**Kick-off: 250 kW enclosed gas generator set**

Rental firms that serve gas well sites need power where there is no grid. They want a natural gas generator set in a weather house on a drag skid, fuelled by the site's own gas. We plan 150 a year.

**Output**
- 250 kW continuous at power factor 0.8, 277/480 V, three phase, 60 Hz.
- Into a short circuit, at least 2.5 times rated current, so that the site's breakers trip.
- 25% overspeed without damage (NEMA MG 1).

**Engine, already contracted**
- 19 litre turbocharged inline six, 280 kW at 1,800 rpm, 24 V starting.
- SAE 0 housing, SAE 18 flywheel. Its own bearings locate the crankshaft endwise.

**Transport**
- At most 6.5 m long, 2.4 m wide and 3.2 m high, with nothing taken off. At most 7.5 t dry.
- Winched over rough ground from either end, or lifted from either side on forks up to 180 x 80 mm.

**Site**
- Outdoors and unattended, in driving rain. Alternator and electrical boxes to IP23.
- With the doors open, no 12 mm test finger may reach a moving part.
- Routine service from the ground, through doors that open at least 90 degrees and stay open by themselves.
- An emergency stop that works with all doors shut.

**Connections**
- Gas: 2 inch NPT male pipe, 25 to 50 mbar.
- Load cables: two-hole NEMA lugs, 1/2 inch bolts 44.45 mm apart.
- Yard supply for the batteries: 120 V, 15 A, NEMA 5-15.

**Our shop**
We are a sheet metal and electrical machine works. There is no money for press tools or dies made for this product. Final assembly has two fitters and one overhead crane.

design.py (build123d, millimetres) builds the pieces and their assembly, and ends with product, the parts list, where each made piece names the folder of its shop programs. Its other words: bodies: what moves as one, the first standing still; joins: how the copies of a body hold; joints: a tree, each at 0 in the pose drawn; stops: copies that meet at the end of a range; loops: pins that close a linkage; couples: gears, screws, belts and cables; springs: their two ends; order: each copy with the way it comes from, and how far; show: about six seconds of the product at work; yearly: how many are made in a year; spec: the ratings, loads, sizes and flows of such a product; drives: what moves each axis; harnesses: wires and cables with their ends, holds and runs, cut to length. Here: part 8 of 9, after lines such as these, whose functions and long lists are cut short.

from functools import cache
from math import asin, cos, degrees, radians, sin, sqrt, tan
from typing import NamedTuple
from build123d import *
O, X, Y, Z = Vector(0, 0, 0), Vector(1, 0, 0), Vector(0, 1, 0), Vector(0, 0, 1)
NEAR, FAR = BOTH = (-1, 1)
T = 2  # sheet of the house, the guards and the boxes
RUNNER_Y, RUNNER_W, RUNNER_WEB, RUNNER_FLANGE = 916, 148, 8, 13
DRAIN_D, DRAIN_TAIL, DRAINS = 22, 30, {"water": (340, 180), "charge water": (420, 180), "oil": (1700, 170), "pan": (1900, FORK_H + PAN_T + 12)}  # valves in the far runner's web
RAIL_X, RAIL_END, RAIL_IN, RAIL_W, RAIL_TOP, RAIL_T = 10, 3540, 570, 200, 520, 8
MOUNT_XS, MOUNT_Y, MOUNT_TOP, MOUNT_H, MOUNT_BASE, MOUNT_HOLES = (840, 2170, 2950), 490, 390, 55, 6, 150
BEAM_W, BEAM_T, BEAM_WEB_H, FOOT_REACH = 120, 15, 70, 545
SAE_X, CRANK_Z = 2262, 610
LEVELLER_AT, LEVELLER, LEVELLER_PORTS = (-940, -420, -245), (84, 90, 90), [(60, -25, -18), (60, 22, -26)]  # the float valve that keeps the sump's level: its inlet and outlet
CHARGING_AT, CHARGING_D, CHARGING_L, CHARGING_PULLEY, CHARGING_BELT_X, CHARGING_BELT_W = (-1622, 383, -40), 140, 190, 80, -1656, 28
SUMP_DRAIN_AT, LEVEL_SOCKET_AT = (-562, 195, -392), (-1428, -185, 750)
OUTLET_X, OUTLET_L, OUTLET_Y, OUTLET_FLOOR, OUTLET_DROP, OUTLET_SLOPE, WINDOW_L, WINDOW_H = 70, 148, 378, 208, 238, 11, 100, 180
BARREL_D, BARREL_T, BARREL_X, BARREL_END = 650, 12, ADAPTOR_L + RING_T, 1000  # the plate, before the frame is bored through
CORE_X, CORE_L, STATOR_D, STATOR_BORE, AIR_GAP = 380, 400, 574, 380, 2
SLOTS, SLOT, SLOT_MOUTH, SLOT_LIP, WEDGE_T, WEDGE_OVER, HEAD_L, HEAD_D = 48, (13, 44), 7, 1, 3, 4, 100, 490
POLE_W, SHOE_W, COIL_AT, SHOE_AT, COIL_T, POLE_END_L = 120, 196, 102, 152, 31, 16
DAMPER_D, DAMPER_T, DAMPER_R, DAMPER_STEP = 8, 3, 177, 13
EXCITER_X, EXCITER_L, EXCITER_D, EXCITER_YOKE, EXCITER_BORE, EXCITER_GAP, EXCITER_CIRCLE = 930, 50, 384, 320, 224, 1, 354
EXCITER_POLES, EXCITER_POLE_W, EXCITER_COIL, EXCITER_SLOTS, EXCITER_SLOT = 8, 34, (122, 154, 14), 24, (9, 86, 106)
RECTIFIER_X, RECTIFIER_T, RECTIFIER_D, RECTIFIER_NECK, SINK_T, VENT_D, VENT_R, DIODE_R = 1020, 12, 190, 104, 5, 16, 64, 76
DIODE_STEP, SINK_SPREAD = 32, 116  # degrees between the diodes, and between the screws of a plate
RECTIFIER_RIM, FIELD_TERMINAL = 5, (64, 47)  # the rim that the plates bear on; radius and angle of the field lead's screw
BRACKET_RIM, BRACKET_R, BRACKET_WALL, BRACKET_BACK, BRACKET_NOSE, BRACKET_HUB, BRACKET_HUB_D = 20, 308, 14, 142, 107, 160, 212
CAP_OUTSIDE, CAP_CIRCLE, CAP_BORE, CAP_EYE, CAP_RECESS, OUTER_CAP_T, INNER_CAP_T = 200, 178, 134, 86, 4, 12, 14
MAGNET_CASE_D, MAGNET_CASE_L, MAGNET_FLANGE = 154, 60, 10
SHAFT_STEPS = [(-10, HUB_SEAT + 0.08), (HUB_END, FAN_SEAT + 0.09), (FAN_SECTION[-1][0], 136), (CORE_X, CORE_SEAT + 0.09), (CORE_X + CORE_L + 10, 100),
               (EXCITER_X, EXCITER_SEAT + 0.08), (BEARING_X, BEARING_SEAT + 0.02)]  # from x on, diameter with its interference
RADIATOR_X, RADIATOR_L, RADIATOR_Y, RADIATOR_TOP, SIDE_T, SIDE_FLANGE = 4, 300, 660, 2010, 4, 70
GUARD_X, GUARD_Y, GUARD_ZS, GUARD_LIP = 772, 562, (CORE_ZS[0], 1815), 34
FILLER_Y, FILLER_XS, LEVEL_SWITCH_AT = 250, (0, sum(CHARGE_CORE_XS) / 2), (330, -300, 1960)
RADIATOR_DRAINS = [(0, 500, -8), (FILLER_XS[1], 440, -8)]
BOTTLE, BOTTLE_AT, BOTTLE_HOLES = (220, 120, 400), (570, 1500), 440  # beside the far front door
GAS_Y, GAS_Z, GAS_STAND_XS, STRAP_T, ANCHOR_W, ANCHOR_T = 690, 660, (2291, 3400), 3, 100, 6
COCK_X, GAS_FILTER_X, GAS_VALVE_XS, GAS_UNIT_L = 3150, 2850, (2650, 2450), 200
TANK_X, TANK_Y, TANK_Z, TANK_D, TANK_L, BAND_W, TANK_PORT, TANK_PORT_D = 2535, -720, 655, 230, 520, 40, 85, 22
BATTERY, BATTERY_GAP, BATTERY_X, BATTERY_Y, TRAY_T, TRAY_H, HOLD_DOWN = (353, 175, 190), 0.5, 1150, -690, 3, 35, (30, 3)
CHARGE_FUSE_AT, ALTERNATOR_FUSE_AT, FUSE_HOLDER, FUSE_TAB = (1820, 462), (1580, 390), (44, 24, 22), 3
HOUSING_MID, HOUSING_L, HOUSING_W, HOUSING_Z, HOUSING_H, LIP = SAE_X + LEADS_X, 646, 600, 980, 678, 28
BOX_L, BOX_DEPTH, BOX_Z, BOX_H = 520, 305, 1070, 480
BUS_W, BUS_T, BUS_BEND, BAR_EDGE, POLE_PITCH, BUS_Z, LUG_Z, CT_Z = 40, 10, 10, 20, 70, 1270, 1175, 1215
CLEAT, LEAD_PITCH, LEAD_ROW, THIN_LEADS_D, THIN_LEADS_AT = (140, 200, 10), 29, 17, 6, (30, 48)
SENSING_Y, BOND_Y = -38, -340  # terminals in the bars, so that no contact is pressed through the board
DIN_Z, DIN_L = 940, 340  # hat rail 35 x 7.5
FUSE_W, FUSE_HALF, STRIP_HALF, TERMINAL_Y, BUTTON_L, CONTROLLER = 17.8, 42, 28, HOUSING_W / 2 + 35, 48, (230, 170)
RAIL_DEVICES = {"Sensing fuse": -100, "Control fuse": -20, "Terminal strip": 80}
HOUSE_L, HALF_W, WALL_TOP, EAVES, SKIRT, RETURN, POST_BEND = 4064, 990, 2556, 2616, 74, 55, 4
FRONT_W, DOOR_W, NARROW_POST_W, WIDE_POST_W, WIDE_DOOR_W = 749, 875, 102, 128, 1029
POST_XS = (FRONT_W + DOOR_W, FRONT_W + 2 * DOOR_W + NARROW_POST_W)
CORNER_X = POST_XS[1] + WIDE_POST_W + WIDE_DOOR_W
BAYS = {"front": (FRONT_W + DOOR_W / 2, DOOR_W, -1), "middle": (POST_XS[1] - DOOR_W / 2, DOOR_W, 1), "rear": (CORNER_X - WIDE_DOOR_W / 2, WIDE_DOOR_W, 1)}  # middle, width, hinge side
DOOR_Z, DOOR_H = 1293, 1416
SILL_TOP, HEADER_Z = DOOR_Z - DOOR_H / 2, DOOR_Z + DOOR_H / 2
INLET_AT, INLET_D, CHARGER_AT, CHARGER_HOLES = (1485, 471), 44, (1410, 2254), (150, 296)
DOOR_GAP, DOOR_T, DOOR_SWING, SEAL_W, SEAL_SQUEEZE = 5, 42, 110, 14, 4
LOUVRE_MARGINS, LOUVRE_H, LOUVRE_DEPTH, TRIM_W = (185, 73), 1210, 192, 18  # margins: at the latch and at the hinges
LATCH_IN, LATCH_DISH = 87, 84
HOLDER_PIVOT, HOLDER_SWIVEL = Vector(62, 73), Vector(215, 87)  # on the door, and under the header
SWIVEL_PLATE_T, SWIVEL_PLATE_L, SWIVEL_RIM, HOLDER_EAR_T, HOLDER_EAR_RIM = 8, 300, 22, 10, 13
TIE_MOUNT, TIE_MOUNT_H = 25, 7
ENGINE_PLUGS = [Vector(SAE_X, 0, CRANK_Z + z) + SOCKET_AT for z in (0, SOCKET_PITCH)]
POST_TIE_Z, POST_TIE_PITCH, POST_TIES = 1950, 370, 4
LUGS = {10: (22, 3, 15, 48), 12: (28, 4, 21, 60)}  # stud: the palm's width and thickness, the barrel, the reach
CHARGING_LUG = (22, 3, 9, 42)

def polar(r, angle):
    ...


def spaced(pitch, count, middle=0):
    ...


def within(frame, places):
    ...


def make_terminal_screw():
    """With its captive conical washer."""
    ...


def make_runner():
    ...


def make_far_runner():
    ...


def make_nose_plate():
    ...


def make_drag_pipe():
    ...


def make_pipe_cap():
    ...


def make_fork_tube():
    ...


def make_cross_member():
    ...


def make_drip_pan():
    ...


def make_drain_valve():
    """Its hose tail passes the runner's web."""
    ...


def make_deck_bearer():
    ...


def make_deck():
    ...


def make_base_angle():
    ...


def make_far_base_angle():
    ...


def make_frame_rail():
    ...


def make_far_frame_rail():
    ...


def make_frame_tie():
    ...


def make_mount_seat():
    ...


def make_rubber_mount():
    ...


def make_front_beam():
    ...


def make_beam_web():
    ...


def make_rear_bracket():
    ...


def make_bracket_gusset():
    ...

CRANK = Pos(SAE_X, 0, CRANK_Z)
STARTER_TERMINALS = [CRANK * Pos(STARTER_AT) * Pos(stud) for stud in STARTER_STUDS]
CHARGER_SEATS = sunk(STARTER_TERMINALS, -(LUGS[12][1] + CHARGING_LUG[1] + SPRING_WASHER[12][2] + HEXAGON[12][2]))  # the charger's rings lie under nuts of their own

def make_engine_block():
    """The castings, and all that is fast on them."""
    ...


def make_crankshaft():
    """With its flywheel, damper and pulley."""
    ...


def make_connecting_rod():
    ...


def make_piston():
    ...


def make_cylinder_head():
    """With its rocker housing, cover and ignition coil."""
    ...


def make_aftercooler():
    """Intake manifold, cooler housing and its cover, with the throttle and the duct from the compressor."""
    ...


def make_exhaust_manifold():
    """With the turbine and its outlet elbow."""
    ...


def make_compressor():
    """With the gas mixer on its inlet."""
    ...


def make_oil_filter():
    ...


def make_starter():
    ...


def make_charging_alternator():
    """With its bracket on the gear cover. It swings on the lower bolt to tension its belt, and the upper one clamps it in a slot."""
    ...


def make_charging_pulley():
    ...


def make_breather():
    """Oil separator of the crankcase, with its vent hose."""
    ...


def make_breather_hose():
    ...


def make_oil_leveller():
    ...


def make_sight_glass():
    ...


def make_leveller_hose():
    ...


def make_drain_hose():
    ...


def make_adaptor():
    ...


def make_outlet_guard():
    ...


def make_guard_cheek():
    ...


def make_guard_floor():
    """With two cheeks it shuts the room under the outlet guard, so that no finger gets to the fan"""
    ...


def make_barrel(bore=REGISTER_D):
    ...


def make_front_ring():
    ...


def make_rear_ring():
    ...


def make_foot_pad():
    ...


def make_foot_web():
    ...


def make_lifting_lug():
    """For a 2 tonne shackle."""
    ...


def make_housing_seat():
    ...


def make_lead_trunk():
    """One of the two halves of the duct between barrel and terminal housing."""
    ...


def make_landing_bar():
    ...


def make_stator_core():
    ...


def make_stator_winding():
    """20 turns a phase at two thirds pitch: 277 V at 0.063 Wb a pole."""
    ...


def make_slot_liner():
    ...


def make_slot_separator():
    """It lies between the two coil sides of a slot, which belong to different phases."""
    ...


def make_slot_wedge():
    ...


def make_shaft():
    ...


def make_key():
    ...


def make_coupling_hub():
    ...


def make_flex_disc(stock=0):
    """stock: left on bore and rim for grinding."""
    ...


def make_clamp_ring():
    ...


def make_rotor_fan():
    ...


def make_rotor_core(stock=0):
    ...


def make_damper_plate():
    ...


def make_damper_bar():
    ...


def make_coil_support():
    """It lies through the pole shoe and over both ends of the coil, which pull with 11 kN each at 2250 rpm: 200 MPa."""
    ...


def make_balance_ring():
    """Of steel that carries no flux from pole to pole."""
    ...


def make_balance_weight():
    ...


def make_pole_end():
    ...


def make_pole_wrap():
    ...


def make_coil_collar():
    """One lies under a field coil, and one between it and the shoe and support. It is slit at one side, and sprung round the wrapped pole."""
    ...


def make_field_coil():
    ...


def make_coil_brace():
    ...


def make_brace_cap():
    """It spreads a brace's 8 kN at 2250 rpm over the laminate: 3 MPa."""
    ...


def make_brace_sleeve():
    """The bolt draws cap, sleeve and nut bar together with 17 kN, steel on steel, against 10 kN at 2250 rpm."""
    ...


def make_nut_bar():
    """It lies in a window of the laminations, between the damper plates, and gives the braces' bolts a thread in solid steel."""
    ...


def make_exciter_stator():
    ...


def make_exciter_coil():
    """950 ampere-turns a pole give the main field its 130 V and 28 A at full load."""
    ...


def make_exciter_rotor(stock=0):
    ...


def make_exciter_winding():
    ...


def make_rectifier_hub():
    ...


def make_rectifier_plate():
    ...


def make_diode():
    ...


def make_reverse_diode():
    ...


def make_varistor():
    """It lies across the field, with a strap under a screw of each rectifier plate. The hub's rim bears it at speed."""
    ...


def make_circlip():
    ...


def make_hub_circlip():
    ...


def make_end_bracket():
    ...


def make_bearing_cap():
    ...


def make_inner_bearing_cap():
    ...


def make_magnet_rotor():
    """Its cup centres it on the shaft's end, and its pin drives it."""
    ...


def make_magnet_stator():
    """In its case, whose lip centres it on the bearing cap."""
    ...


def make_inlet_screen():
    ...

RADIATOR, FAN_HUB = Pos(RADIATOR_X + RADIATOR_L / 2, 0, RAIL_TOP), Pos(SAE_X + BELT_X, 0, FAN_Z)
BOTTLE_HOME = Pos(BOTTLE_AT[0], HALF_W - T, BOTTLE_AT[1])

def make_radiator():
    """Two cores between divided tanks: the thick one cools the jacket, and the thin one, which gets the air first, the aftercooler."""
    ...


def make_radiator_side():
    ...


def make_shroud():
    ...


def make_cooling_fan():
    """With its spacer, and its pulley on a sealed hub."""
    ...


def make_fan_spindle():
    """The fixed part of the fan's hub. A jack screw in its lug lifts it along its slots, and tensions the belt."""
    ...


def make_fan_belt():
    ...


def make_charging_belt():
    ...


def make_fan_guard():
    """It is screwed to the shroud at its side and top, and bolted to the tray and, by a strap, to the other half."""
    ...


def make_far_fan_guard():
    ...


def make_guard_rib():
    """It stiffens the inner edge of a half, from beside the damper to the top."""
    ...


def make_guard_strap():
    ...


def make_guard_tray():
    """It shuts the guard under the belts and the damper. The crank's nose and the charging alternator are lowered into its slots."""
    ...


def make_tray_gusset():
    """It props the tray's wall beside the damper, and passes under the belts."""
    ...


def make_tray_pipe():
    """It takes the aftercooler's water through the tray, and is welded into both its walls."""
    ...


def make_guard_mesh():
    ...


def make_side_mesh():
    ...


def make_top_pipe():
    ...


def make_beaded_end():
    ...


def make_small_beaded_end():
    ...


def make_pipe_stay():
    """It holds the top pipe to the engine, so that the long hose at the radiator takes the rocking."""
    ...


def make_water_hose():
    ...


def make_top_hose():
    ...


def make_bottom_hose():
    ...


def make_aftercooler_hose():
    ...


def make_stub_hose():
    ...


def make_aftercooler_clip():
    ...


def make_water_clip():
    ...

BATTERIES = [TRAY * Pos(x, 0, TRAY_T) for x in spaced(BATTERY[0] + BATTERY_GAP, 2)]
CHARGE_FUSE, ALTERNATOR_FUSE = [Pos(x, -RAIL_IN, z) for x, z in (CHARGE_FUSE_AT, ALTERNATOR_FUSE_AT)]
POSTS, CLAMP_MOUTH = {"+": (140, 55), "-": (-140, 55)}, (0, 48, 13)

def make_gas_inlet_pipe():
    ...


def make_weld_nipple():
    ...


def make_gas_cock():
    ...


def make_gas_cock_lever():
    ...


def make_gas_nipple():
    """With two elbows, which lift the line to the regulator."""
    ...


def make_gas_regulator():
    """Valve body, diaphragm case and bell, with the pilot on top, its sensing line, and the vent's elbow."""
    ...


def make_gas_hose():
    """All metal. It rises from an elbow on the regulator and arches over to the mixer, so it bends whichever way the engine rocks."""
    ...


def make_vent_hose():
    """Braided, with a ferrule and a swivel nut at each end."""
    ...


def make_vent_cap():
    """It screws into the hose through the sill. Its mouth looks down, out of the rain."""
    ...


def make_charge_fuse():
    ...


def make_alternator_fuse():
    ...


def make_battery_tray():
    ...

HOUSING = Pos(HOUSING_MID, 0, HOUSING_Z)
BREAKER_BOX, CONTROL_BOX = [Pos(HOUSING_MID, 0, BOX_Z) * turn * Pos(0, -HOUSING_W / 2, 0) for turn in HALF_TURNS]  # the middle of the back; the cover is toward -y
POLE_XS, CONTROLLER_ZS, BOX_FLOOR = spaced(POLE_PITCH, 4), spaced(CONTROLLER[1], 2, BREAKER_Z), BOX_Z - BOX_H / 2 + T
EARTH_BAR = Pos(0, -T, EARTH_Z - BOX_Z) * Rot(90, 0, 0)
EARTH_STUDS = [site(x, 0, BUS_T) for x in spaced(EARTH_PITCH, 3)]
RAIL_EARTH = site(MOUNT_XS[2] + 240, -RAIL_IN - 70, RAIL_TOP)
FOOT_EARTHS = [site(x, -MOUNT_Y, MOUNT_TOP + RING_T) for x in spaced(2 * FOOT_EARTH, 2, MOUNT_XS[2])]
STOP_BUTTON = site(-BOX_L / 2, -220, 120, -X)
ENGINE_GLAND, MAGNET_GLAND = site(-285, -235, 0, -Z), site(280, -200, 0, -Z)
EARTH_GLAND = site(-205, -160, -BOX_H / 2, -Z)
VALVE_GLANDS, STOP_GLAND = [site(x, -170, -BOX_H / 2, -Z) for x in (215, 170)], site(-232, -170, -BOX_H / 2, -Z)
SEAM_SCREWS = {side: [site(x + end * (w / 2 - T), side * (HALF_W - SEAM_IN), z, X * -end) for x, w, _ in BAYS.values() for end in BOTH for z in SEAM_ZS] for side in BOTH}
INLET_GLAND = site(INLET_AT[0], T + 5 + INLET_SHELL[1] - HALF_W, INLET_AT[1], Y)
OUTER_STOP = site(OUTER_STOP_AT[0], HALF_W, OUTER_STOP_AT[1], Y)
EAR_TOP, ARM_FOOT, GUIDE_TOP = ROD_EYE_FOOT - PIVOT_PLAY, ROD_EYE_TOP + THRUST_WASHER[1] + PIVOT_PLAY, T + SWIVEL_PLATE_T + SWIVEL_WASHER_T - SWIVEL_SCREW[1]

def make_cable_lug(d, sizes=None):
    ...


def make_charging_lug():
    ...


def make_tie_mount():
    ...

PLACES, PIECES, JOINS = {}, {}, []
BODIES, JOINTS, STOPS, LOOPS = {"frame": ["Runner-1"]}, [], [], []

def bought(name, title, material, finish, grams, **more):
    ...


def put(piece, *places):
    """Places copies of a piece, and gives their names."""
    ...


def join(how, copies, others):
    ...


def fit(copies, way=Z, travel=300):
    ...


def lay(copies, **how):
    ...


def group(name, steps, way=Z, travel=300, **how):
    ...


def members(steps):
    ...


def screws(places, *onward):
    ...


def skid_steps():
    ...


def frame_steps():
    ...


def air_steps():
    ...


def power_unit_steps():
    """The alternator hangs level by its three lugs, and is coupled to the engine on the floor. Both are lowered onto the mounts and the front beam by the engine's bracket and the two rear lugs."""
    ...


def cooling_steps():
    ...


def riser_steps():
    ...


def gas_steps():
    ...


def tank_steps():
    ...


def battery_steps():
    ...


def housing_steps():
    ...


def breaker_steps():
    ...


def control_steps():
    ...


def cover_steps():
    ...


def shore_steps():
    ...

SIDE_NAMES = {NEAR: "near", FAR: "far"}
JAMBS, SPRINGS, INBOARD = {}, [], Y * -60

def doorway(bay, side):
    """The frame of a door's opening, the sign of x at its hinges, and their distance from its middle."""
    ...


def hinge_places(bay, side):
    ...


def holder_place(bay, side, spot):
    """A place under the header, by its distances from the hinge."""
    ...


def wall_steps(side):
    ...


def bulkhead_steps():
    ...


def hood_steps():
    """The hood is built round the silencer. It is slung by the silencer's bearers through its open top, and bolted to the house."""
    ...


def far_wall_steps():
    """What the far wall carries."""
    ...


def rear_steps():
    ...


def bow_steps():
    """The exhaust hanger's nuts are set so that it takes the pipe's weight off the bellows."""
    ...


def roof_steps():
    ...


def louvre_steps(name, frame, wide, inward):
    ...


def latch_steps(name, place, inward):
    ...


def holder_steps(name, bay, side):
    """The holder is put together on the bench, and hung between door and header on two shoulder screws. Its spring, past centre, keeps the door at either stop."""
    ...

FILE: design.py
def door_steps(bay, side):
    (frame, hand, reach), wide, inward = doorway(bay, side), BAYS[bay][1], Y * -side
    name, hinges, upright = f"{SIDE_NAMES[side]} {bay}", hinge_places(bay, side), frame * Rot(0, 90 - 90 * hand, 0)
    swing = {"at": hinges[0].position, "axis": Z * hand}
    JOINTS.append({"name": name + " door", "type": "hinge", "on": "frame", "moves": name + " door", **swing, "range": [0, DOOR_SWING], "after": {name + " latch": 90}})
    leaf = put({"front": "Solid door", "middle": "Louvre door", "rear": "Wide louvre door"}[bay], upright)
    seal, sockets = put("Door seal" if wide == DOOR_W else "Wide door seal", frame), put("Hinge socket", *hinges)
    inside = [size / 2 - DOOR_GAP - T for size in (wide, DOOR_H)]
    nooks = [frame * Rot(0, 90 * k, 0) * Pos(-inside[k % 2], 0, -inside[1 - k % 2]) for k in range(4)]
    corners, gusset = put("Door corner", *nooks), put("Door gusset", nooks[1 + (hand > 0)])
    ear = put("Holder ear", holder_place(bay, side, HOLDER_PIVOT) * Pos(0, 0, EAR_TOP - HOLDER_EAR_T))
    join("weld", sockets + gusset + corners, leaf)
    join("weld", ear, gusset)
    join("glue", seal, JAMBS[bay, side])
    STOPS.append({"joint": name + " door", "at": 0, "between": leaf + seal})
    steps = lay(leaf) + fit(sockets, -inward) + fit(gusset + corners, inward) + fit(ear, inward)
    if bay != "front":
        steps += louvre_steps(name, frame * Pos(hand * (LOUVRE_MARGINS[0] - LOUVRE_MARGINS[1]) / 2, 0, 0), wide, inward)
    steps = fit(seal, inward, 60) + group(name + " door", steps, turn=swing | {"angle": 90}, path=[Z * 45, inward * -400])
    steps += latch_steps(name, upright * Pos(LATCH_IN - wide / 2, 0, 0), inward)
    BODIES[name + " door"] = [copy for copy in members(steps) if copy not in seal + BODIES[name + " latch"]]
    return steps + holder_steps(name, bay, side)


# Wiring
# Output, 277/480 V 376 A: stator, two leads a pole, phase bars, breaker, load bars. The star point is bonded to the earth bar, the alternator's foot and the frame.
# Excitation, 70 V: magnet generator, regulator board, and 2.9 A through eight exciter coils. The controller regulates the voltage, by pulses to the board.
#   On the rotor, 28 A: exciter winding, six diodes, two plates, four field coils.
# Control, 24 V 10 A: two batteries, starter, the engine's fused loom and power plug, control fuse, controller.
#   The two stop buttons in series feed the controller's outputs, which are the starter's relay, ignition with governor, the two gas valves and the field's pulses.
#   Its inputs are speed, oil pressure, water heat and water level from the signal plug, three current transformers, and the bars' voltages through the sensing fuses.
# Charging while it runs, 24 V 45 A: the engine's charging alternator, a fuse of 60 A, the starter's studs.
# Shore supply, 120 V 3 A: inlet, charger, and from there 24 V 10 A to the starter's studs, with a fuse at the batteries' end.
bought("Tie mount", "bonded cable tie mount 25 x 25", "PA6", "black plastic", 2)
bought("Cable lug M10", "compression lug 50 mm2, M10", "copper", "tin", 40)
bought("Cable lug M12", "compression lug 120 mm2, M12", "copper", "tin", 100)
bought("Charging lug", "compression lug 16 mm2, M12", "copper", "tin", 15)
HARNESSES, FITTINGS, CABLE_ENDS = [], {}, {}  # the steps that put tie mounts on a copy, and those that put lugs
POLES = {"U": "brown", "V": "orange", "W": "yellow", "N": "grey"}
LAST_IN_BOXES = "Controller-1"


def box(x, y, z):
    """A point in or near the terminal housing."""
    return Vector(HOUSING_MID + x, y, z)


def spoke(x, r, angle):
    """A point in the alternator."""
    return CRANK.position + (x, *polar(r, angle))


def end(on, by, at, out, **more):
    return {"on": on, "by": by, "at": at, "out": out, **more}


def lug(on, d, at, up, out, *onward, piece=None, sizes=None, **more):
    """The end of a heavy cable, in a lug that lies on a face."""
    _, _, barrel, reach = sizes or LUGS[d]
    copy = put(piece or f"Cable lug M{d}", Plane(at, out, up).location)
    CABLE_ENDS.setdefault(on, []).extend(lay(copy, path=[up * 30, *onward]))
    return end(on, f"ring M{d}", at + out * reach + up * (barrel / 2 + 0.5), out, drawn=copy[0], row=up, **more)


def through(by, at, along=Z):
    return {"by": by, "at": at, "along": along}


def fork(at, along):
    return {"at": at, "along": along}


def tie(on, at, up, along, d):
    """A tie round a bundle of diameter d, on a mount that is bonded to a face."""
    mount = put("Tie mount", Plane(at, along, up).location)
    join("glue", mount, [on])
    FITTINGS.setdefault(on, []).extend(fit(mount, up, 100))
    return {"tie": mount[0], "at": Vector(at) + up * (TIE_MOUNT_H + d / 2), "along": along}


def harness(name, after, ends, runs, holds={}, **contents):
    HARNESSES.append({"name": name, "after": after, "ends": ends, "holds": holds, "runs": runs, **contents})


def dressed(*via, **more):
    """A run that is bent by hand along its points, and cut to that length."""
    return {"via": list(via), "dressed": True, **more}


def single(name, after, net, wire, amps, start, way, finish):
    """One wire. Its way is points and holds."""
    holds = {f"hold {k}": item for k, item in enumerate(way) if isinstance(item, dict)}
    via = [f"hold {k}" if isinstance(item, dict) else item for k, item in enumerate(way)]
    harness(name, after, {"a": start, "b": finish}, [dressed("a", *via, "b")], holds, wires=[[net, "a.1", "b.1", wire, amps]])


def cores(a, b, size, amps, nets, first=1):
    """Wires from the pins of one end to those of another, from its pin first on. nets: their names and colours."""
    return [[net, f"{a}.{k + 1}", f"{b}.{k + first}", f"{size} {colour}", amps] for k, (net, colour) in enumerate(nets.items())]


def terminals(on, x, y, z, out, pitch=5):
    return end(on, "ferrule", box(x, y, z), out, row=X, pitch=pitch)


def winding_head(x, y):
    return box(x, y, CRANK_Z + sqrt((HEAD_D / 2) ** 2 - y ** 2))


def cleat(x, y):
    return through("Lead cleat-1", box(x, y, HOUSING_Z + T + CLEAT[2] / 2))


def coil_chain(count):
    """Like coils are joined finish to finish and start to start, so that the poles are north and south in turn. Gives each link's first coil, and its tail."""
    return [(k, "finish" if k % 2 else "start") for k in range(1, count)]


def stator_wiring():
    for n, (net, x, pole) in enumerate(zip(POLES, spaced(LEAD_PITCH, 4), POLE_XS), 1):
        for k, side in enumerate(BOTH, 1):
            y = side * LEAD_ROW
            single(f"Main lead {net}{k}", "Cable lug M12-8", net, "120 mm2 silicone black", 188, end("Stator winding-1", "lead", winding_head(x, y), Z),
                   [cleat(x, y)["at"], box(x, y, 1025), box(pole, y, LUG_Z - 90)], lug(f"Phase bar-{n}", 12, box(pole, side * BUS_T / 2, LUG_Z), Y * side, -Z, Z * -60, Y * 130))
    (field_x, y), wire, board, gland = THIN_LEADS_AT, "1.5 mm2 silicone", "Regulator board-1", (HOUSING * MAGNET_GLAND).position
    outlet = spoke(BARREL_END + BRACKET_HUB + OUTER_CAP_T + MAGNET_CASE_L / 2, MAGNET_CASE_D / 2, 180)
    harness("Regulator supply", board, {"generator": end("Magnet stator-1", "lead", outlet, -Y), "board": {"board": board, "ref": "J1"}},
            [["generator", 180, "screen", 380, gland + (20, -90, -190), gland - Z * 85, "gland", 275, gland + (0, 30, 70), gland + (-15, 120, 20), "tie", 95, "board"]],
            {"screen": {"tie": "Inlet screen-1", "at": spoke(BARREL_END + BRACKET_BACK + T + 3.6, 230, 162.5), "along": (0, *polar(1, 162.5))},
             "gland": through("Gland M16-1", gland - Z * 7), "tie": tie("Housing floor-1", box(260, -20, HOUSING_Z + T), Z, Y, 7.1)},
            cables=[{"kind": "3x1.5 cable", "d": 7.1, "from": "generator", "to": "board",
                     "cores": [[f"PMG{k}", f"{k}", f"{k}", colour, 2] for k, colour in enumerate(("brown", "black", "grey"), 1)]}])

    face, step, tails = EXCITER_X - 2 - EXCITER_COIL[2], 360 / EXCITER_POLES, {"start": (128, -5), "finish": (148, 5)}  # radius and angle
    near = lambda k, which, out=0, turn=0: spoke(face - out, tails[which][0], 90 + step * (k - 0.5) + tails[which][1] + turn)
    tail = lambda k, which: end(f"Exciter coil-{k}", "lead", near(k, which), -X)
    for k, which in coil_chain(EXCITER_POLES):
        single(f"Exciter link {k}", "Exciter coil-1", f"X{k}", f"{wire} white", 2.9, tail(k, which), [near(k, which, 20, turn) for turn in (3, step / 2, step - 3)], tail(k + 1, which))
    harness("Exciter field", board, {"board": {"board": board, "ref": "J2"}, "first": tail(1, "start"), "last": tail(EXCITER_POLES, "start")},
            [dressed("board", box(226, 45, 997), box(190, 45, 1040), box(field_x, y, 1040), "cleat", box(field_x, y, 890), spoke(face - 19, 262, 85), "fork"),
             *[dressed("fork", spoke(face - 19, 150, 90 + turn), near(k, "start", 19, -turn), name) for name, k, turn in (("first", 1, 3), ("last", EXCITER_POLES, -3))]],
            {"cleat": cleat(field_x, y), "fork": fork(spoke(face - 19, 190, 90), Z)},
            wires=[["FIELD", "board.1", "last.1", f"{wire} blue", 2.9], ["BUS", "board.2", "first.1", f"{wire} red", 2.9]])


def rotor_wiring():
    """All of it is lashed with glass tape and varnished."""
    wire, sink, rim = "6 mm2 silicone white", RECTIFIER_X + RECTIFIER_T + SINK_T, EXCITER_SLOT[2] - 4
    for diode, turn in (("Diode", 0), ("Reverse diode", 180)):
        for k, angle in enumerate(spaced(DIODE_STEP, 3, turn), 1):
            pin = end(f"{diode}-{k}", "solder", spoke(sink + 16, DIODE_R + 2, angle), Vector(0, *polar(1, angle)))
            single(f"{diode} lead {k}", "@rectifier", f"E{k}", wire, 16,
                   end("Exciter winding-1", "lead", spoke(EXCITER_X + EXCITER_L + 24, rim, angle), X), [spoke(sink + 14, rim, angle)], pin)

    face, shaft, tails = CORE_X + CORE_L + DAMPER_T + POLE_END_L + COIL_T, SHAFT_STEPS[4][1] / 2 + 3, {"start": (112, -12, 46), "finish": (136, 12, 30)}  # radius, angle and reach
    tail = lambda k, which: end(f"Field coil-{k}", "lead", spoke(face, tails[which][0], 90 * k + tails[which][1]), X)
    knee = lambda k, which: spoke(face + tails[which][2], tails[which][0] - 10, 90 * k + tails[which][1])
    taped = lambda x, angle, along: {"by": "tape", "on": "Shaft-1", "at": spoke(x, shaft, angle), "along": along}
    for k, which in coil_chain(4):
        between = 90 * k + 45 + tails[which][1]
        way = [knee(k, which), taped(face + tails[which][2], between, Vector(0, *polar(1, between + 90))), knee(k + 1, which)]
        single(f"Field link {k}", "@pole wheel", f"F{k}", wire, 28, tail(k, which), way, tail(k + 1, which))
    for k, (net, vent, way, coil) in enumerate((("F+", 90, [spoke(face + 40, shaft + 14, 85)], 1), ("F-", 270, [spoke(face + 45, shaft + 6, 295), spoke(face + 44, shaft + 16, 330)], 4))):
        vents, screw = [spoke(x, VENT_R, vent) for x in (sink + 6, EXCITER_X)], spoke(sink, FIELD_TERMINAL[0], 180 * k + FIELD_TERMINAL[1])
        eye = end(f"Rectifier plate-{k + 1}", "ring M5", screw, (spoke(sink, VENT_R, vent) - screw).normalized(), row=X)
        single(f"Field lead {k + 1}", "@rectifier", net, wire, 28, eye, [*vents, taped(face + 66, vent, X), *way, knee(coil, "start")], tail(coil, "start"))

def measuring_wiring():
    foot, top = CONTROLLER_ZS
    coils = {f"ct {k}": end(f"Current transformer-{k}", "lead", box(x, 28, CT_Z + 11), Y, row=X, pitch=6) for k, x in enumerate(POLE_XS[:3], 1)}
    middle = POLE_XS[1]
    harness("Current sensing", LAST_IN_BOXES, coils | {"controller": terminals("Controller-1", middle, 540, top, Z)},
            [*[dressed(name, "fork") for name in coils], dressed("fork", box(middle, 300, 1255), "tie", box(middle, 540, 1280), "controller", cover="ties")],
            {"fork": fork(box(middle, 140, CT_Z + 15), Y), "tie": tie("Control box-1", box(middle, 410, BOX_Z + BOX_H / 2 - T), -Z, Y, 10)},
            wires=[wire for k, (name, net) in enumerate(zip(coils, POLES))
                   for wire in cores(name, "controller", "1.5 mm2 600 V", 1, {f"I{net}1": POLES[net], f"I{net}2": "white"}, 2 * k + 1)])

    x, wire = -RAIL_DEVICES["Sensing fuse"], "1.5 mm2 600 V"
    bars = {net: end(f"Phase bar-{k + 1}", "ring M5", box(pole, SENSING_Y, BUS_Z), Y, row=Z) for k, (net, pole) in enumerate(zip(POLES, POLE_XS))}
    harness("Voltage sensing", LAST_IN_BOXES, bars | {"fuses": terminals("Sensing fuse-1", x, TERMINAL_Y, DIN_Z + FUSE_HALF, Z, FUSE_W)},
            [*[dressed(net, box(pole, 15, BUS_Z + 20), "fork") for net, pole in zip(POLES, POLE_XS)],
             dressed("fork", box(x, 260, 1235), box(x, 350, 1205), "tie", cover="sleeve"), dressed("tie", "fuses")],
            {"fork": fork(box(50, 150, BUS_Z + 25), Y), "tie": tie("Control box-1", box(x, HOUSING_W / 2 + T, 1080), Y, Z, 9)},
            wires=[[net, f"{net}.1", f"fuses.{k + 1}", f"{wire} {colour}", 0.1] for k, (net, colour) in enumerate(POLES.items())])
    harness("Voltage input", LAST_IN_BOXES,
            {"fuses": terminals("Sensing fuse-1", x, TERMINAL_Y, DIN_Z - FUSE_HALF, -Z, FUSE_W), "controller": terminals("Controller-1", 85, 540, foot, -Z, 10)},
            [dressed("fuses", box(x, TERMINAL_Y + 5, 848), "tie", box(85, 540, 860), "controller")], {"tie": tie("Control box-1", box(75, 460, BOX_FLOOR), Z, Y, 8)},
            wires=cores("fuses", "controller", wire, 0.1, {f"{net} fused": colour for net, colour in POLES.items()}))
    harness("Field pulses", LAST_IN_BOXES, {"board": {"board": "Regulator board-1", "ref": "J3"}, "controller": terminals("Controller-1", 30, 540, top, Z)},
            [dressed("board", box(202, 15, 997), box(150, 10, 1075), box(30, 270, 1060), "side", box(30, 285, 1200),
                     box(30, 330, 1265), "tie", box(30, 540, 1280), "controller", cover="twisted")],
            {"tie": tie("Control box-1", box(30, 410, BOX_Z + BOX_H / 2 - T), -Z, Y, 6), "side": tie("Housing side-2", box(30, HOUSING_W / 2 - T, 1125), -Y, Z, 6)},
            wires=cores("board", "controller", "0.75 mm2 600 V", 0.01, {"PWM": "violet", "RETURN": "grey"}))


def control_wiring():
    foot, top = CONTROLLER_ZS
    strip, fuse = -RAIL_DEVICES["Terminal strip"], -RAIL_DEVICES["Control fuse"]
    power, signals = {"0V": "black", "IGNITION": "violet", "CRANK": "yellow"}, {"SPEED": "white", "OIL": "brown", "WATER": "blue", "LEVEL": "orange", "COMMON": "grey"}
    gland = (HOUSING * ENGINE_GLAND).position
    sag = [(2355, -420, 740), "guard", (2660, -425, 600), gland + (0, -90, -170), gland - Z * 80]
    harness("Engine", LAST_IN_BOXES,
            {"power": end("Engine block-1", "M23 6", ENGINE_PLUGS[0], X), "signals": end("Engine block-1", "M23 12", ENGINE_PLUGS[1], X),
             "strip": terminals("Terminal strip-1", strip, TERMINAL_Y, DIN_Z + STRIP_HALF, Z, 6), "fuse": terminals("Control fuse-1", fuse, TERMINAL_Y, DIN_Z + FUSE_HALF, Z)},
            [*[dressed(plug, at + (125, -15, -10), "plugs", cover="green braid") for plug, at in zip(("power", "signals"), ENGINE_PLUGS)],
             dressed("plugs", *sag, "gland", cover="green conduit 13"),
             dressed("gland", gland + Z * 75, gland + (0, 100, 75), "floor", box(-275, 215, 1020), "side", box(-95, 270, 1210), box(strip, 360, 1210), "back", cover="spiral"),
             dressed("back", "strip"), dressed("back", box(strip + 15, 320, 1045), box(fuse, TERMINAL_Y, 1020), "fuse")],
            {"plugs": fork((2358, -415, 940), Z), "guard": tie("Outlet guard-1", (2460, -OUTLET_Y - T, CRANK_Z + 12), -Y, X - Z / 3, 18), "gland": through("Gland M32-1", gland - Z * 7),
             "side": tie("Housing side-2", box(-190, HOUSING_W / 2 - T, 1110), -Y, X + Z, 14),
             "floor": tie("Housing floor-1", (gland.X, 0, HOUSING_Z + T), Z, Y, 14), "back": tie("Control box-1", box(strip, HOUSING_W / 2 + T, 1090), Y, Z, 14)},
            wires=cores("power", "strip", "2.5 mm2", 5, power) + cores("signals", "strip", "1 mm2", 0.1, signals, 4) + [["B+", "power.4", "fuse.1", "2.5 mm2 red", 9]])
    harness("Panel", LAST_IN_BOXES,
            {"strip": terminals("Terminal strip-1", strip, TERMINAL_Y, DIN_Z - STRIP_HALF, -Z, 6), "fuse": terminals("Control fuse-1", fuse, TERMINAL_Y, DIN_Z - FUSE_HALF, -Z),
             "controller": terminals("Controller-1", 0, 540, foot, -Z)},
            [dressed("strip", box(strip, TERMINAL_Y + 5, 852), "tie", box(0, 540, 860), "controller"), dressed("fuse", box(fuse, TERMINAL_Y + 5, 850), "tie")],
            {"tie": tie("Control box-1", box(-20, 450, BOX_FLOOR), Z, Y, 11)},
            wires=cores("strip", "controller", "1.5 mm2", 5, power | signals) + cores("fuse", "controller", "1.5 mm2", 9, {"+24V": "red"}, 9))
    button, outer, gland = [(place * Pos(0, 0, -depth)).position for place, depth in ((CONTROL_BOX * STOP_BUTTON, BUTTON_L), (OUTER_STOP, BUTTON_L), (CONTROL_BOX * STOP_GLAND, 0))]
    walled = {"after": "Stop button nut-2"}
    wall = {f"wall {k}": tie("Far corner panel-1", (outer.X, HALF_W - T, z), -Y, Z, 7) | walled for k, z in enumerate((560, 900, 1240), 1)}
    harness("Stop buttons", LAST_IN_BOXES,
            {"controller": terminals("Controller-1", 80, 540, top, Z), "button": end("Stop button-1", "ferrule", button + Z * 4, -X, row=Y, pitch=10),
             "outer": end("Stop button-2", "ferrule", outer, -Y, row=X, pitch=10) | walled},
            [dressed("controller", box(80, 540, top + 55), box(140, 460, top + 55), "fork"), dressed("button", button + (-50, 0, 12), box(150, 462, top + 30), "fork"),
             dressed("fork", box(150, 460, 960), gland + Z * 60, "gland", gland + (20, 20, -300), "rail",
                     (RAIL_END + 60, RAIL_IN - 10, 440), (CORNER_X - 60, 860, 420), (outer.X, 950, 460), *wall,
                     outer + (0, -45, -60), outer + (0, -50, 0), "outer", cover="sleeve")],
            {"fork": fork(box(140, 450, top - 30), Z), "gland": through("Gland M16-4", gland - Z * 7), "rail": tie("Far frame rail-1", (RAIL_END - 70, RAIL_IN, 460), -Y, X, 7)} | wall,
            wires=[["+24V", "controller.1", "button.1", "1.5 mm2 red", 8], ["STOP", "button.2", "outer.1", "1.5 mm2 yellow", 8], ["OUTPUTS", "outer.2", "controller.2", "1.5 mm2 orange", 8]])
    switch, socket = Vector(LEVEL_SWITCH_AT), CRANK.position + LEVEL_SOCKET_AT
    harness("Water level", LAST_IN_BOXES, {"switch": end("Radiator-1", "Deutsch 2", switch, X), "loom": end("Engine block-1", "Deutsch 2", socket, -Y)},
            [["switch", 483, switch + X * 150, (600, switch.Y, GUARD_ZS[1] + 15), "tie", 727, (GUARD_X + 60, switch.Y, GUARD_ZS[1]), (socket.X, switch.Y - 30, socket.Z), "loom"]],
            {"tie": tie("Fan guard-1", (GUARD_X - 17, switch.Y, GUARD_ZS[1]), Z, X, 5.6)},
            cables=[{"kind": "2x0.75 cable", "d": 5.6, "from": "switch", "to": "loom", "cores": [["LEVEL", "1", "1", "brown", 0.1], ["COMMON", "2", "2", "blue", 0.1]]}])
    for k, (x, place, length) in enumerate(zip(GAS_VALVE_XS, within(CONTROL_BOX, VALVE_GLANDS), (480, 800)), 1):
        gland, coil = place.position, Vector(x, GAS_Y - 70, GAS_Z + 120)
        harness(f"Gas valve {k}", LAST_IN_BOXES, {"controller": terminals("Controller-1", 25 * k - 120, 560, foot, -Z), "coil": end(f"Gas valve-{k}", "lead", coil, -Y)},
                [["controller", 255, "gland", length, gland - Z * (50 + 50 * k), coil - (0, 110, 25 * k), "coil"]], {"gland": through(f"Gland M16-{k + 1}", gland - Z * 7)},
                cables=[{"kind": "2x1.5 cable", "d": 6.8, "from": "controller", "to": "coil", "cores": [[f"GAS{k}", "1", "1", "brown", 1.3], ["0V", "2", "2", "blue", 1.3]]}])


def earth_wiring():
    wire, last, studs = "50 mm2 flex green-yellow", "@breaker box", [place.position for place in within(BREAKER_BOX * EARTH_BAR, EARTH_STUDS)]
    gland, rail, foot, heel = [place.position for place in (BREAKER_BOX * EARTH_GLAND, RAIL_EARTH, *FOOT_EARTHS)]
    single("Neutral bond", last, "N>PE", wire, 0, lug("Phase bar-4", 10, box(POLE_XS[3], BOND_Y, BUS_Z - BUS_T), -Z, -Y),
           [box(POLE_XS[3], -450, 1252), box(120, -450, 1130), box(125, -322, 985)], lug("Earth bar-1", 10, studs[2], -Y, (Z + X).normalized()))
    single("Alternator earth", last, "PE", wire, 0, lug("Earth bar-1", 10, studs[0], -Y, (Z - X).normalized()),
           [box(-130, -335, 975), gland + (0, 30, 120), through("Gland M20-1", gland - Z * 7), foot + (0, 110, 150), foot + (0, 125, 10)],
           lug("Foot pad-1", 10, foot, Z, Y, fitted_in_place=True))  # crimped after the cable is through its gland
    single("Frame earth", last, "PE", wire, 0, lug("Foot pad-1", 10, heel, Z, Y, Z * 120),
           [heel + (0, 125, 10), heel + (0, 115, 125), rail + (-170, 0, 14)], lug("Frame rail-1", 10, rail, Z, -X))


def post(sign, k):
    return end(f"{'Plus' if sign == '+' else 'Minus'} clamp-{k + 1}", "screw", BATTERIES[k].position + (*POSTS[sign], BATTERY[2] - 18) + CLAMP_MOUTH, Y)


def battery_wiring():
    """The amps are those that flow without end; cranking draws some 700 A for 15 seconds"""
    last, rail, (plus, minus) = LAST_IN_BOXES, "Frame rail-1", [stud.position for stud in STARTER_TERMINALS]
    link = post("+", 0), post("-", 1)
    single("Battery link", last, "12V", "70 mm2 flex black", 45, link[0], [clamp["at"] + Y * 50 for clamp in link], link[1])
    single("Battery plus", last, "B+", "120 mm2 flex red", 45, post("+", 1), [(1470, -520, 700), (1540, -420, 522)], lug("Starter-1", 12, plus, Z, -X, Z * 10))
    single("Battery minus", last, "0V", "120 mm2 flex black", 45, post("-", 0),
           [(835, -485, 700), (880, -540, 475), *[tie(rail, (x, -RAIL_IN, 470), Y, X, 17) for x in (990, 1440)], (1660, -545, 490)], lug("Starter-1", 12, minus, Z, (-X - Y).normalized(), Z * 10))
    outlet = Vector(TANK_X - TANK_L / 2 - 25, TANK_Y, TANK_Z - TANK_PORT)
    inlet = CRANK.position + LEVELLER_AT + LEVELLER_PORTS[0]
    harness("Oil feed", "@oil tank", {"tank": end("Tank outlet-1", "fitting", outlet, -X), "leveller": end("Oil leveller-1", "fitting", inlet, X)},
            [["tank", 1150, outlet - X * 200, (1995, -560, 560), (1970, -490, 350), (1700, -455, 315), inlet + X * 110, "leveller"]],
            cables=[{"kind": "black NBR oil hose", "d": 18, "from": "tank", "to": "leveller"}])


def charging_wiring():
    """Along the front beam, over to the frame in a slack bight, and through a fuse to the starter's studs."""
    wire, back, web = "16 mm2 flex", CRANK.position + CHARGING_AT + X * CHARGING_L, MOUNT_XS[0] + 40 + BEAM_T / 2
    plus, minus = [lug("Starter-1", 12, stud.position + Z * LUGS[12][1], Z, (X * side - Y).normalized(), Z * 10, piece="Charging lug", sizes=CHARGING_LUG)
                   for side, stud in zip(BOTH, STARTER_TERMINALS)]
    fuse_in, fuse_out = [end("Alternator fuse-1", "screw", ALTERNATOR_FUSE.position + way * FUSE_HOLDER[0] / 2 + Y * FUSE_HOLDER[1] / 2, way) for way in (-X, X)]
    beam = {f"beam {k}": tie("Beam web-2", (web, y, MOUNT_TOP - 28), X, Y, 21) for k, y in enumerate((310, -260), 1)}
    harness("Charging alternator", LAST_IN_BOXES, {"alternator": end("Charging alternator-1", "screw", back, X, row=Y, pitch=30), "fuse": fuse_in, "minus": minus},
            [dressed("alternator", back + X * 130, back + (130, 50, -130), (web + 20, 420, MOUNT_TOP - 22), *beam,
                     (web + 22, -385, 360), (1050, -400, 310), (1100, -550, 370), "rail", "fork", cover="conduit 17"),
             dressed("fork", "fuse"), dressed("fork", (1520, -545, 320), "stay", (1860, -540, 400), minus["at"] + (45, -45, 0), "minus")],
            beam | {"rail": tie("Frame rail-1", (1220, -RAIL_IN, ALTERNATOR_FUSE_AT[1]), Y, X, 21), "fork": fork((1420, 18 - RAIL_IN, ALTERNATOR_FUSE_AT[1]), X),
                    "stay": tie("Frame rail-1", (1700, -RAIL_IN, 320), Y, X, 7.3)},
            wires=[["ALTERNATOR", "alternator.1", "fuse.1", f"{wire} red", 45], ["0V", "alternator.2", "minus.1", f"{wire} black", 45]])
    single("Alternator lead", LAST_IN_BOXES, "B+", f"{wire} red", 45, fuse_out, [fuse_out["at"] + X * 50, (1655, -495, 420), plus["at"] + (-35, -35, 0)], plus)


def service_hoses():
    """Oil and both waters drain at the skid's far edge, and the pressure caps breathe into the recovery bottle."""
    valves = {name: end(f"Drain valve-{k}", "fitting", Vector(x, RUNNER_Y + RUNNER_WEB / 2 - DRAIN_TAIL, z), -Y) for k, (name, (x, z)) in enumerate(DRAINS.items(), 1)}

    def hose(name, after, kind, d, start, way, finish, holds={}):
        harness(name, after, {"a": start, "b": finish}, [["a", *way, "b"]], holds, cables=[{"kind": kind, "d": d, "from": "a", "to": "b"}])

    sump = CRANK.position + SUMP_DRAIN_AT
    hose("Oil drain", "@oil tank", "black NBR oil hose", 22, end("Engine block-1", "fitting", sump, Y), [730, sump + Y * 150, valves["oil"]["at"] - Y * 200], valves["oil"])
    for name, boss, length in zip(("water", "charge water"), RADIATOR_DRAINS, (810, 830)):
        at, valve = RADIATOR.position + boss, valves[name]
        hose(f"{name.capitalize()} drain", "@oil tank", "black EPDM coolant hose", 22, end("Radiator-1", "fitting", at, -Z),
             [length, at - Z * 90, (valve["at"].X, at.Y, 290), (valve["at"].X, at.Y + 100, valve["at"].Z)], valve)
    for k, (x, chamber) in enumerate(zip(FILLER_XS, spaced(BOTTLE[0] / 2, 2)), 1):
        neck, top = Vector(RADIATOR.position.X + x, FILLER_Y + 21, RADIATOR_TOP + 13), BOTTLE_HOME.position + (chamber, -25, BOTTLE[2] / 2)
        way = [465, (neck.X, RADIATOR_Y - 20, neck.Z + 20), "tie", 695, (neck.X + 40, RADIATOR_Y + 130, 1830), top + Z * 90]
        hose(f"Overflow {k}", "Recovery bottle-1", "black EPDM coolant hose", 12, end("Radiator-1", "fitting", neck, Y), way, end("Recovery bottle-1", "fitting", top, Z),
             {"tie": tie("Radiator side-2", (neck.X, RADIATOR_Y + SIDE_T, RADIATOR_TOP - 30), Y, Z, 12)})


def shore_wiring():
    side, last = CHARGER_AT[0] + CHARGER_HOLES[0] / 2 + 20, "@inlet shell"
    ties = lambda x, d: {f"tie {k}": tie("Narrow post-1", (x, T - HALF_W, POST_TIE_Z - k * POST_TIE_PITCH), Y, Z, d) for k in range(POST_TIES)}
    down = lambda x, z, first: ["charger", first, (side + 70, -915, z), (x, -912, z - 15), "tie 0", *[item for k in range(1, POST_TIES) for item in (POST_TIE_PITCH, f"tie {k}")]]
    plus, minus = [end("Starter-1", "ring M12", seat.position, -Y, row=Z) for seat in CHARGER_SEATS]
    (mains, charge), gland, foot = spaced(TIE_MOUNT + 5, 2, POST_XS[0] + NARROW_POST_W / 2), INLET_GLAND.position, SILL_TOP + 35
    harness("Shore supply", last,
            {"charger": end("Charger-1", "lead", (side, -925, 2150), X), "inlet": end("Shore inlet-1", "screw", (INLET_AT[0], 42 - HALF_W, INLET_AT[1]), Y, row=X, pitch=10, after="Shore inlet nut-1")},
            [[*down(mains, 2150, 375), POST_TIE_Z - (POST_TIES - 1) * POST_TIE_PITCH - foot, "foot", 440, (mains, -950, 540), (mains - 30, -860, 485), gland + (70, 95, 0), gland + Y * 60, "gland", 40, "inlet"]],
            ties(mains, 7.1) | {"foot": tie("Narrow post-1", (mains, T - HALF_W, foot), Y, Z, 7.1), "gland": through("Gland M16-5", gland + Y * 7, Y)},
            cables=[{"kind": "3x1.5 cable", "d": 7.1, "from": "inlet", "to": "charger",
                     "cores": [["L", "1", "1", "black", 3], ["N shore", "2", "2", "white", 3], ["PE", "3", "3", "green-yellow", 0]]}])
    fuse_in, fuse_out = [end("Charge fuse-1", "lead", CHARGE_FUSE.position + way * FUSE_HOLDER[0] / 2 + Y * FUSE_HOLDER[1] / 2, way) for way in (X, -X)]
    harness("Charging", last, {"charger": end("Charger-1", "lead", (side, -925, 2210), X), "fuse": fuse_in, "minus": minus},
            [dressed(*down(charge, 2210, 437), (charge, -965, 720), (charge + 20, -860, 550), "rail", "fork", cover="sleeve"),
             dressed("fork", (1875, -545, 530), fuse_in["at"] + X * 35, "fuse"), dressed("fork", (1812, -480, 530), "minus")],
            ties(charge, 8) | {"rail": tie("Frame rail-1", (1735, -735, RAIL_TOP), Z, Y, 8), "fork": fork((1825, -595, 540), Y)},
            wires=[["CHARGE", "charger.1", "fuse.1", "2.5 mm2 red", 10], ["0V", "charger.2", "minus.1", "2.5 mm2 black", 10]])
    single("Charge lead", last, "B+", "2.5 mm2 red", 10, fuse_out, [fuse_out["at"] - X * 35, (1752, -545, 548), (1732, -475, 545)], plus)


for wiring in (stator_wiring, rotor_wiring, measuring_wiring, control_wiring, earth_wiring, battery_wiring, charging_wiring, service_hoses, shore_wiring):
    wiring()


ORDER = (skid_steps() + frame_steps() + power_unit_steps() + cooling_steps() + gas_steps() + air_steps() + tank_steps() + battery_steps()
         + housing_steps() + breaker_steps() + control_steps() + cover_steps()
         + bulkhead_steps() + wall_steps(NEAR) + wall_steps(FAR) + screws(SEAM_SCREWS[NEAR] + SEAM_SCREWS[FAR], INBOARD) + shore_steps() + far_wall_steps() + hood_steps() + riser_steps()
         + [step for side in BOTH for bay in BAYS for step in door_steps(bay, side)] + bow_steps() + rear_steps() + roof_steps())
DOORWAYS = [f"{side} {bay}" for side in SIDE_NAMES.values() for bay in BAYS]


def copies(name, piece):
    return [place * piece for place in PLACES[name]]


if __name__ == "__main__":
    assembly = Compound(children=[
        *copies("Cable lug M12", make_cable_lug(12)),  # Cable lug M12
        *copies("Tie mount", make_tie_mount()),  # Tie mount
        *copies("Cable lug M10", make_cable_lug(10)),  # Cable lug M10
        *copies("Charging lug", make_charging_lug()),  # Charging lug
        *copies("Runner", make_runner()),  # Runner
        *copies("Far runner", make_far_runner()),  # Far runner
        *copies("Fork tube", make_fork_tube()),  # Fork tube
        *copies("Cross member", make_cross_member()),  # Cross member
        *copies("Drip pan", make_drip_pan()),  # Drip pan
        *copies("Drag pipe", make_drag_pipe()),  # Drag pipe
        *copies("Deck bearer", make_deck_bearer()),  # Deck bearer
        *copies("Deck", make_deck()),  # Deck
        *copies("Base angle", make_base_angle()),  # Base angle
        *copies("Far base angle", make_far_base_angle()),  # Far base angle
        *copies("Pipe cap", make_pipe_cap()),  # Pipe cap
        *copies("Nose plate", make_nose_plate()),  # Nose plate
        *copies("Drain valve", make_drain_valve()),  # Drain valve
        *copies("Frame rail", make_frame_rail()),  # Frame rail
        *copies("Far frame rail", make_far_frame_rail()),  # Far frame rail
        *copies("Frame tie", make_frame_tie()),  # Frame tie
        *copies("Mount seat", make_mount_seat()),  # Mount seat
        *copies("Battery tray", make_battery_tray()),  # Battery tray
        *copies("Guard tray", make_guard_tray()),  # Guard tray
        *copies("Tray gusset", make_tray_gusset()),  # Tray gusset
        *copies("Tray pipe", make_tray_pipe()),  # Tray pipe
        *copies("Charge fuse", make_charge_fuse()),  # Charge fuse
        *copies("Alternator fuse", make_alternator_fuse()),  # Alternator fuse
        *copies("Rubber mount", make_rubber_mount()),  # Rubber mount
        *copies("Crankshaft", make_crankshaft()),  # Crankshaft
        *copies("Charging pulley", make_charging_pulley()),  # Charging pulley
        *copies("Engine block", make_engine_block()),  # Engine block
        *copies("Connecting rod", make_connecting_rod()),  # Connecting rod
        *copies("Piston", make_piston()),  # Piston
        *copies("Cylinder head", make_cylinder_head()),  # Cylinder head
        *copies("Aftercooler", make_aftercooler()),  # Aftercooler
        *copies("Exhaust manifold", make_exhaust_manifold()),  # Exhaust manifold
        *copies("Compressor", make_compressor()),  # Compressor
        *copies("Starter", make_starter()),  # Starter
        *copies("Oil filter", make_oil_filter()),  # Oil filter
        *copies("Charging alternator", make_charging_alternator()),  # Charging alternator
        *copies("Breather", make_breather()),  # Breather
        *copies("Breather hose", make_breather_hose()),  # Breather hose
        *copies("Drain hose", make_drain_hose()),  # Drain hose
        *copies("Oil leveller", make_oil_leveller()),  # Oil leveller
        *copies("Sight glass", make_sight_glass()),  # Sight glass
        *copies("Leveller hose", make_leveller_hose()),  # Leveller hose
        *copies("Front beam", make_front_beam()),  # Front beam
        *copies("Beam web", make_beam_web()),  # Beam web
        *copies("Rear bracket", make_rear_bracket()),  # Rear bracket
        *copies("Bracket gusset", make_bracket_gusset()),  # Bracket gusset
        *copies("Barrel", make_barrel()),  # Barrel
        *copies("Stator core", make_stator_core()),  # Stator core
        *copies("Stator winding", make_stator_winding()),  # Stator winding
        *copies("Landing bar", make_landing_bar()),  # Landing bar
        *copies("Slot wedge", make_slot_wedge()),  # Slot wedge
        *copies("Slot liner", make_slot_liner()),  # Slot liner
        *copies("Slot separator", make_slot_separator()),  # Slot separator
        *copies("Front ring", make_front_ring()),  # Front ring
        *copies("Rear ring", make_rear_ring()),  # Rear ring
        *copies("Housing seat", make_housing_seat()),  # Housing seat
        *copies("Lead trunk", make_lead_trunk()),  # Lead trunk
        *copies("Foot pad", make_foot_pad()),  # Foot pad
        *copies("Foot web", make_foot_web()),  # Foot web
        *copies("Lifting lug", make_lifting_lug()),  # Lifting lug
        *copies("Adaptor", make_adaptor()),  # Adaptor
        *copies("Shaft", make_shaft()),  # Shaft
        *copies("Key", make_key()),  # Key
        *copies("Rotor fan", make_rotor_fan()),  # Rotor fan
        *copies("Coupling hub", make_coupling_hub()),  # Coupling hub
        *copies("Exciter rotor", make_exciter_rotor()),  # Exciter rotor
        *copies("Exciter winding", make_exciter_winding()),  # Exciter winding
        *copies("Inner bearing cap", make_inner_bearing_cap()),  # Inner bearing cap
        *copies("Circlip", make_circlip()),  # Circlip
        *copies("Hub circlip", make_hub_circlip()),  # Hub circlip
        *copies("Rotor core", make_rotor_core()),  # Rotor core
        *copies("Damper plate", make_damper_plate()),  # Damper plate
        *copies("Damper bar", make_damper_bar()),  # Damper bar
        *copies("Field coil", make_field_coil()),  # Field coil
        *copies("Pole wrap", make_pole_wrap()),  # Pole wrap
        *copies("Coil collar", make_coil_collar()),  # Coil collar
        *copies("Coil support", make_coil_support()),  # Coil support
        *copies("Pole end", make_pole_end()),  # Pole end
        *copies("Coil brace", make_coil_brace()),  # Coil brace
        *copies("Nut bar", make_nut_bar()),  # Nut bar
        *copies("Brace sleeve", make_brace_sleeve()),  # Brace sleeve
        *copies("Brace cap", make_brace_cap()),  # Brace cap
        *copies("Balance ring", make_balance_ring()),  # Balance ring
        *copies("Flex disc", make_flex_disc()),  # Flex disc
        *copies("Clamp ring", make_clamp_ring()),  # Clamp ring
        *copies("Rectifier hub", make_rectifier_hub()),  # Rectifier hub
        *copies("Rectifier plate", make_rectifier_plate()),  # Rectifier plate
        *copies("Diode", make_diode()),  # Diode
        *copies("Reverse diode", make_reverse_diode()),  # Reverse diode
        *copies("Varistor", make_varistor()),  # Varistor
        *copies("Terminal screw", make_terminal_screw()),  # Terminal screw
        *copies("Balance weight", make_balance_weight()),  # Balance weight
        *copies("Exciter stator", make_exciter_stator()),  # Exciter stator
        *copies("Exciter coil", make_exciter_coil()),  # Exciter coil
        *copies("End bracket", make_end_bracket()),  # End bracket
        *copies("Bearing cap", make_bearing_cap()),  # Bearing cap
        *copies("Magnet rotor", make_magnet_rotor()),  # Magnet rotor
        *copies("Magnet stator", make_magnet_stator()),  # Magnet stator
        *copies("Inlet screen", make_inlet_screen()),  # Inlet screen
        *copies("Guard floor", make_guard_floor()),  # Guard floor
        *copies("Guard cheek", make_guard_cheek()),  # Guard cheek
        *copies("Outlet guard", make_outlet_guard()),  # Outlet guard
        *copies("Top pipe", make_top_pipe()),  # Top pipe
        *copies("Pipe stay", make_pipe_stay()),  # Pipe stay
        *copies("Radiator", make_radiator()),  # Radiator
        *copies("Beaded end", make_beaded_end()),  # Beaded end
        *copies("Small beaded end", make_small_beaded_end()),  # Small beaded end
        *copies("Water hose", make_water_hose()),  # Water hose
        *copies("Water clip", make_water_clip()),  # Water clip
        *copies("Top hose", make_top_hose()),  # Top hose
        *copies("Bottom hose", make_bottom_hose()),  # Bottom hose
        *copies("Aftercooler hose", make_aftercooler_hose()),  # Aftercooler hose
        *copies("Stub hose", make_stub_hose()),  # Stub hose
        *copies("Aftercooler clip", make_aftercooler_clip()),  # Aftercooler clip
        *copies("Radiator side", make_radiator_side()),  # Radiator side
        *copies("Shroud", make_shroud()),  # Shroud
        *copies("Cooling fan", make_cooling_fan()),  # Cooling fan
        *copies("Fan spindle", make_fan_spindle()),  # Fan spindle
        *copies("Fan belt", make_fan_belt()),  # Fan belt
        *copies("Charging belt", make_charging_belt()),  # Charging belt
        *copies("Fan guard", make_fan_guard()),  # Fan guard

        *copies("Guard mesh", make_guard_mesh()),  # Guard mesh
        *copies("Side mesh", make_side_mesh()),  # Side mesh
        *copies("Guard rib", make_guard_rib()),  # Guard rib
        *copies("Guard strap", make_guard_strap()),  # Guard strap
        *copies("Far fan guard", make_far_fan_guard()),  # Far fan guard
        *copies("Gas cock", make_gas_cock()),  # Gas cock
        *copies("Gas cock lever", make_gas_cock_lever()),  # Gas cock lever
        *copies("Gas inlet pipe", make_gas_inlet_pipe()),  # Gas inlet pipe
        *copies("Gas nipple", make_gas_nipple()),  # Gas nipple
        *copies("Gas regulator", make_gas_regulator()),  # Gas regulator
        *copies("Gas hose", make_gas_hose()),  # Gas hose
        *copies("Vent hose", make_vent_hose()),  # Vent hose
        *copies("Vent cap", make_vent_cap()),  # Vent cap
        *copies("Weld nipple", make_weld_nipple()),  # Weld nipple
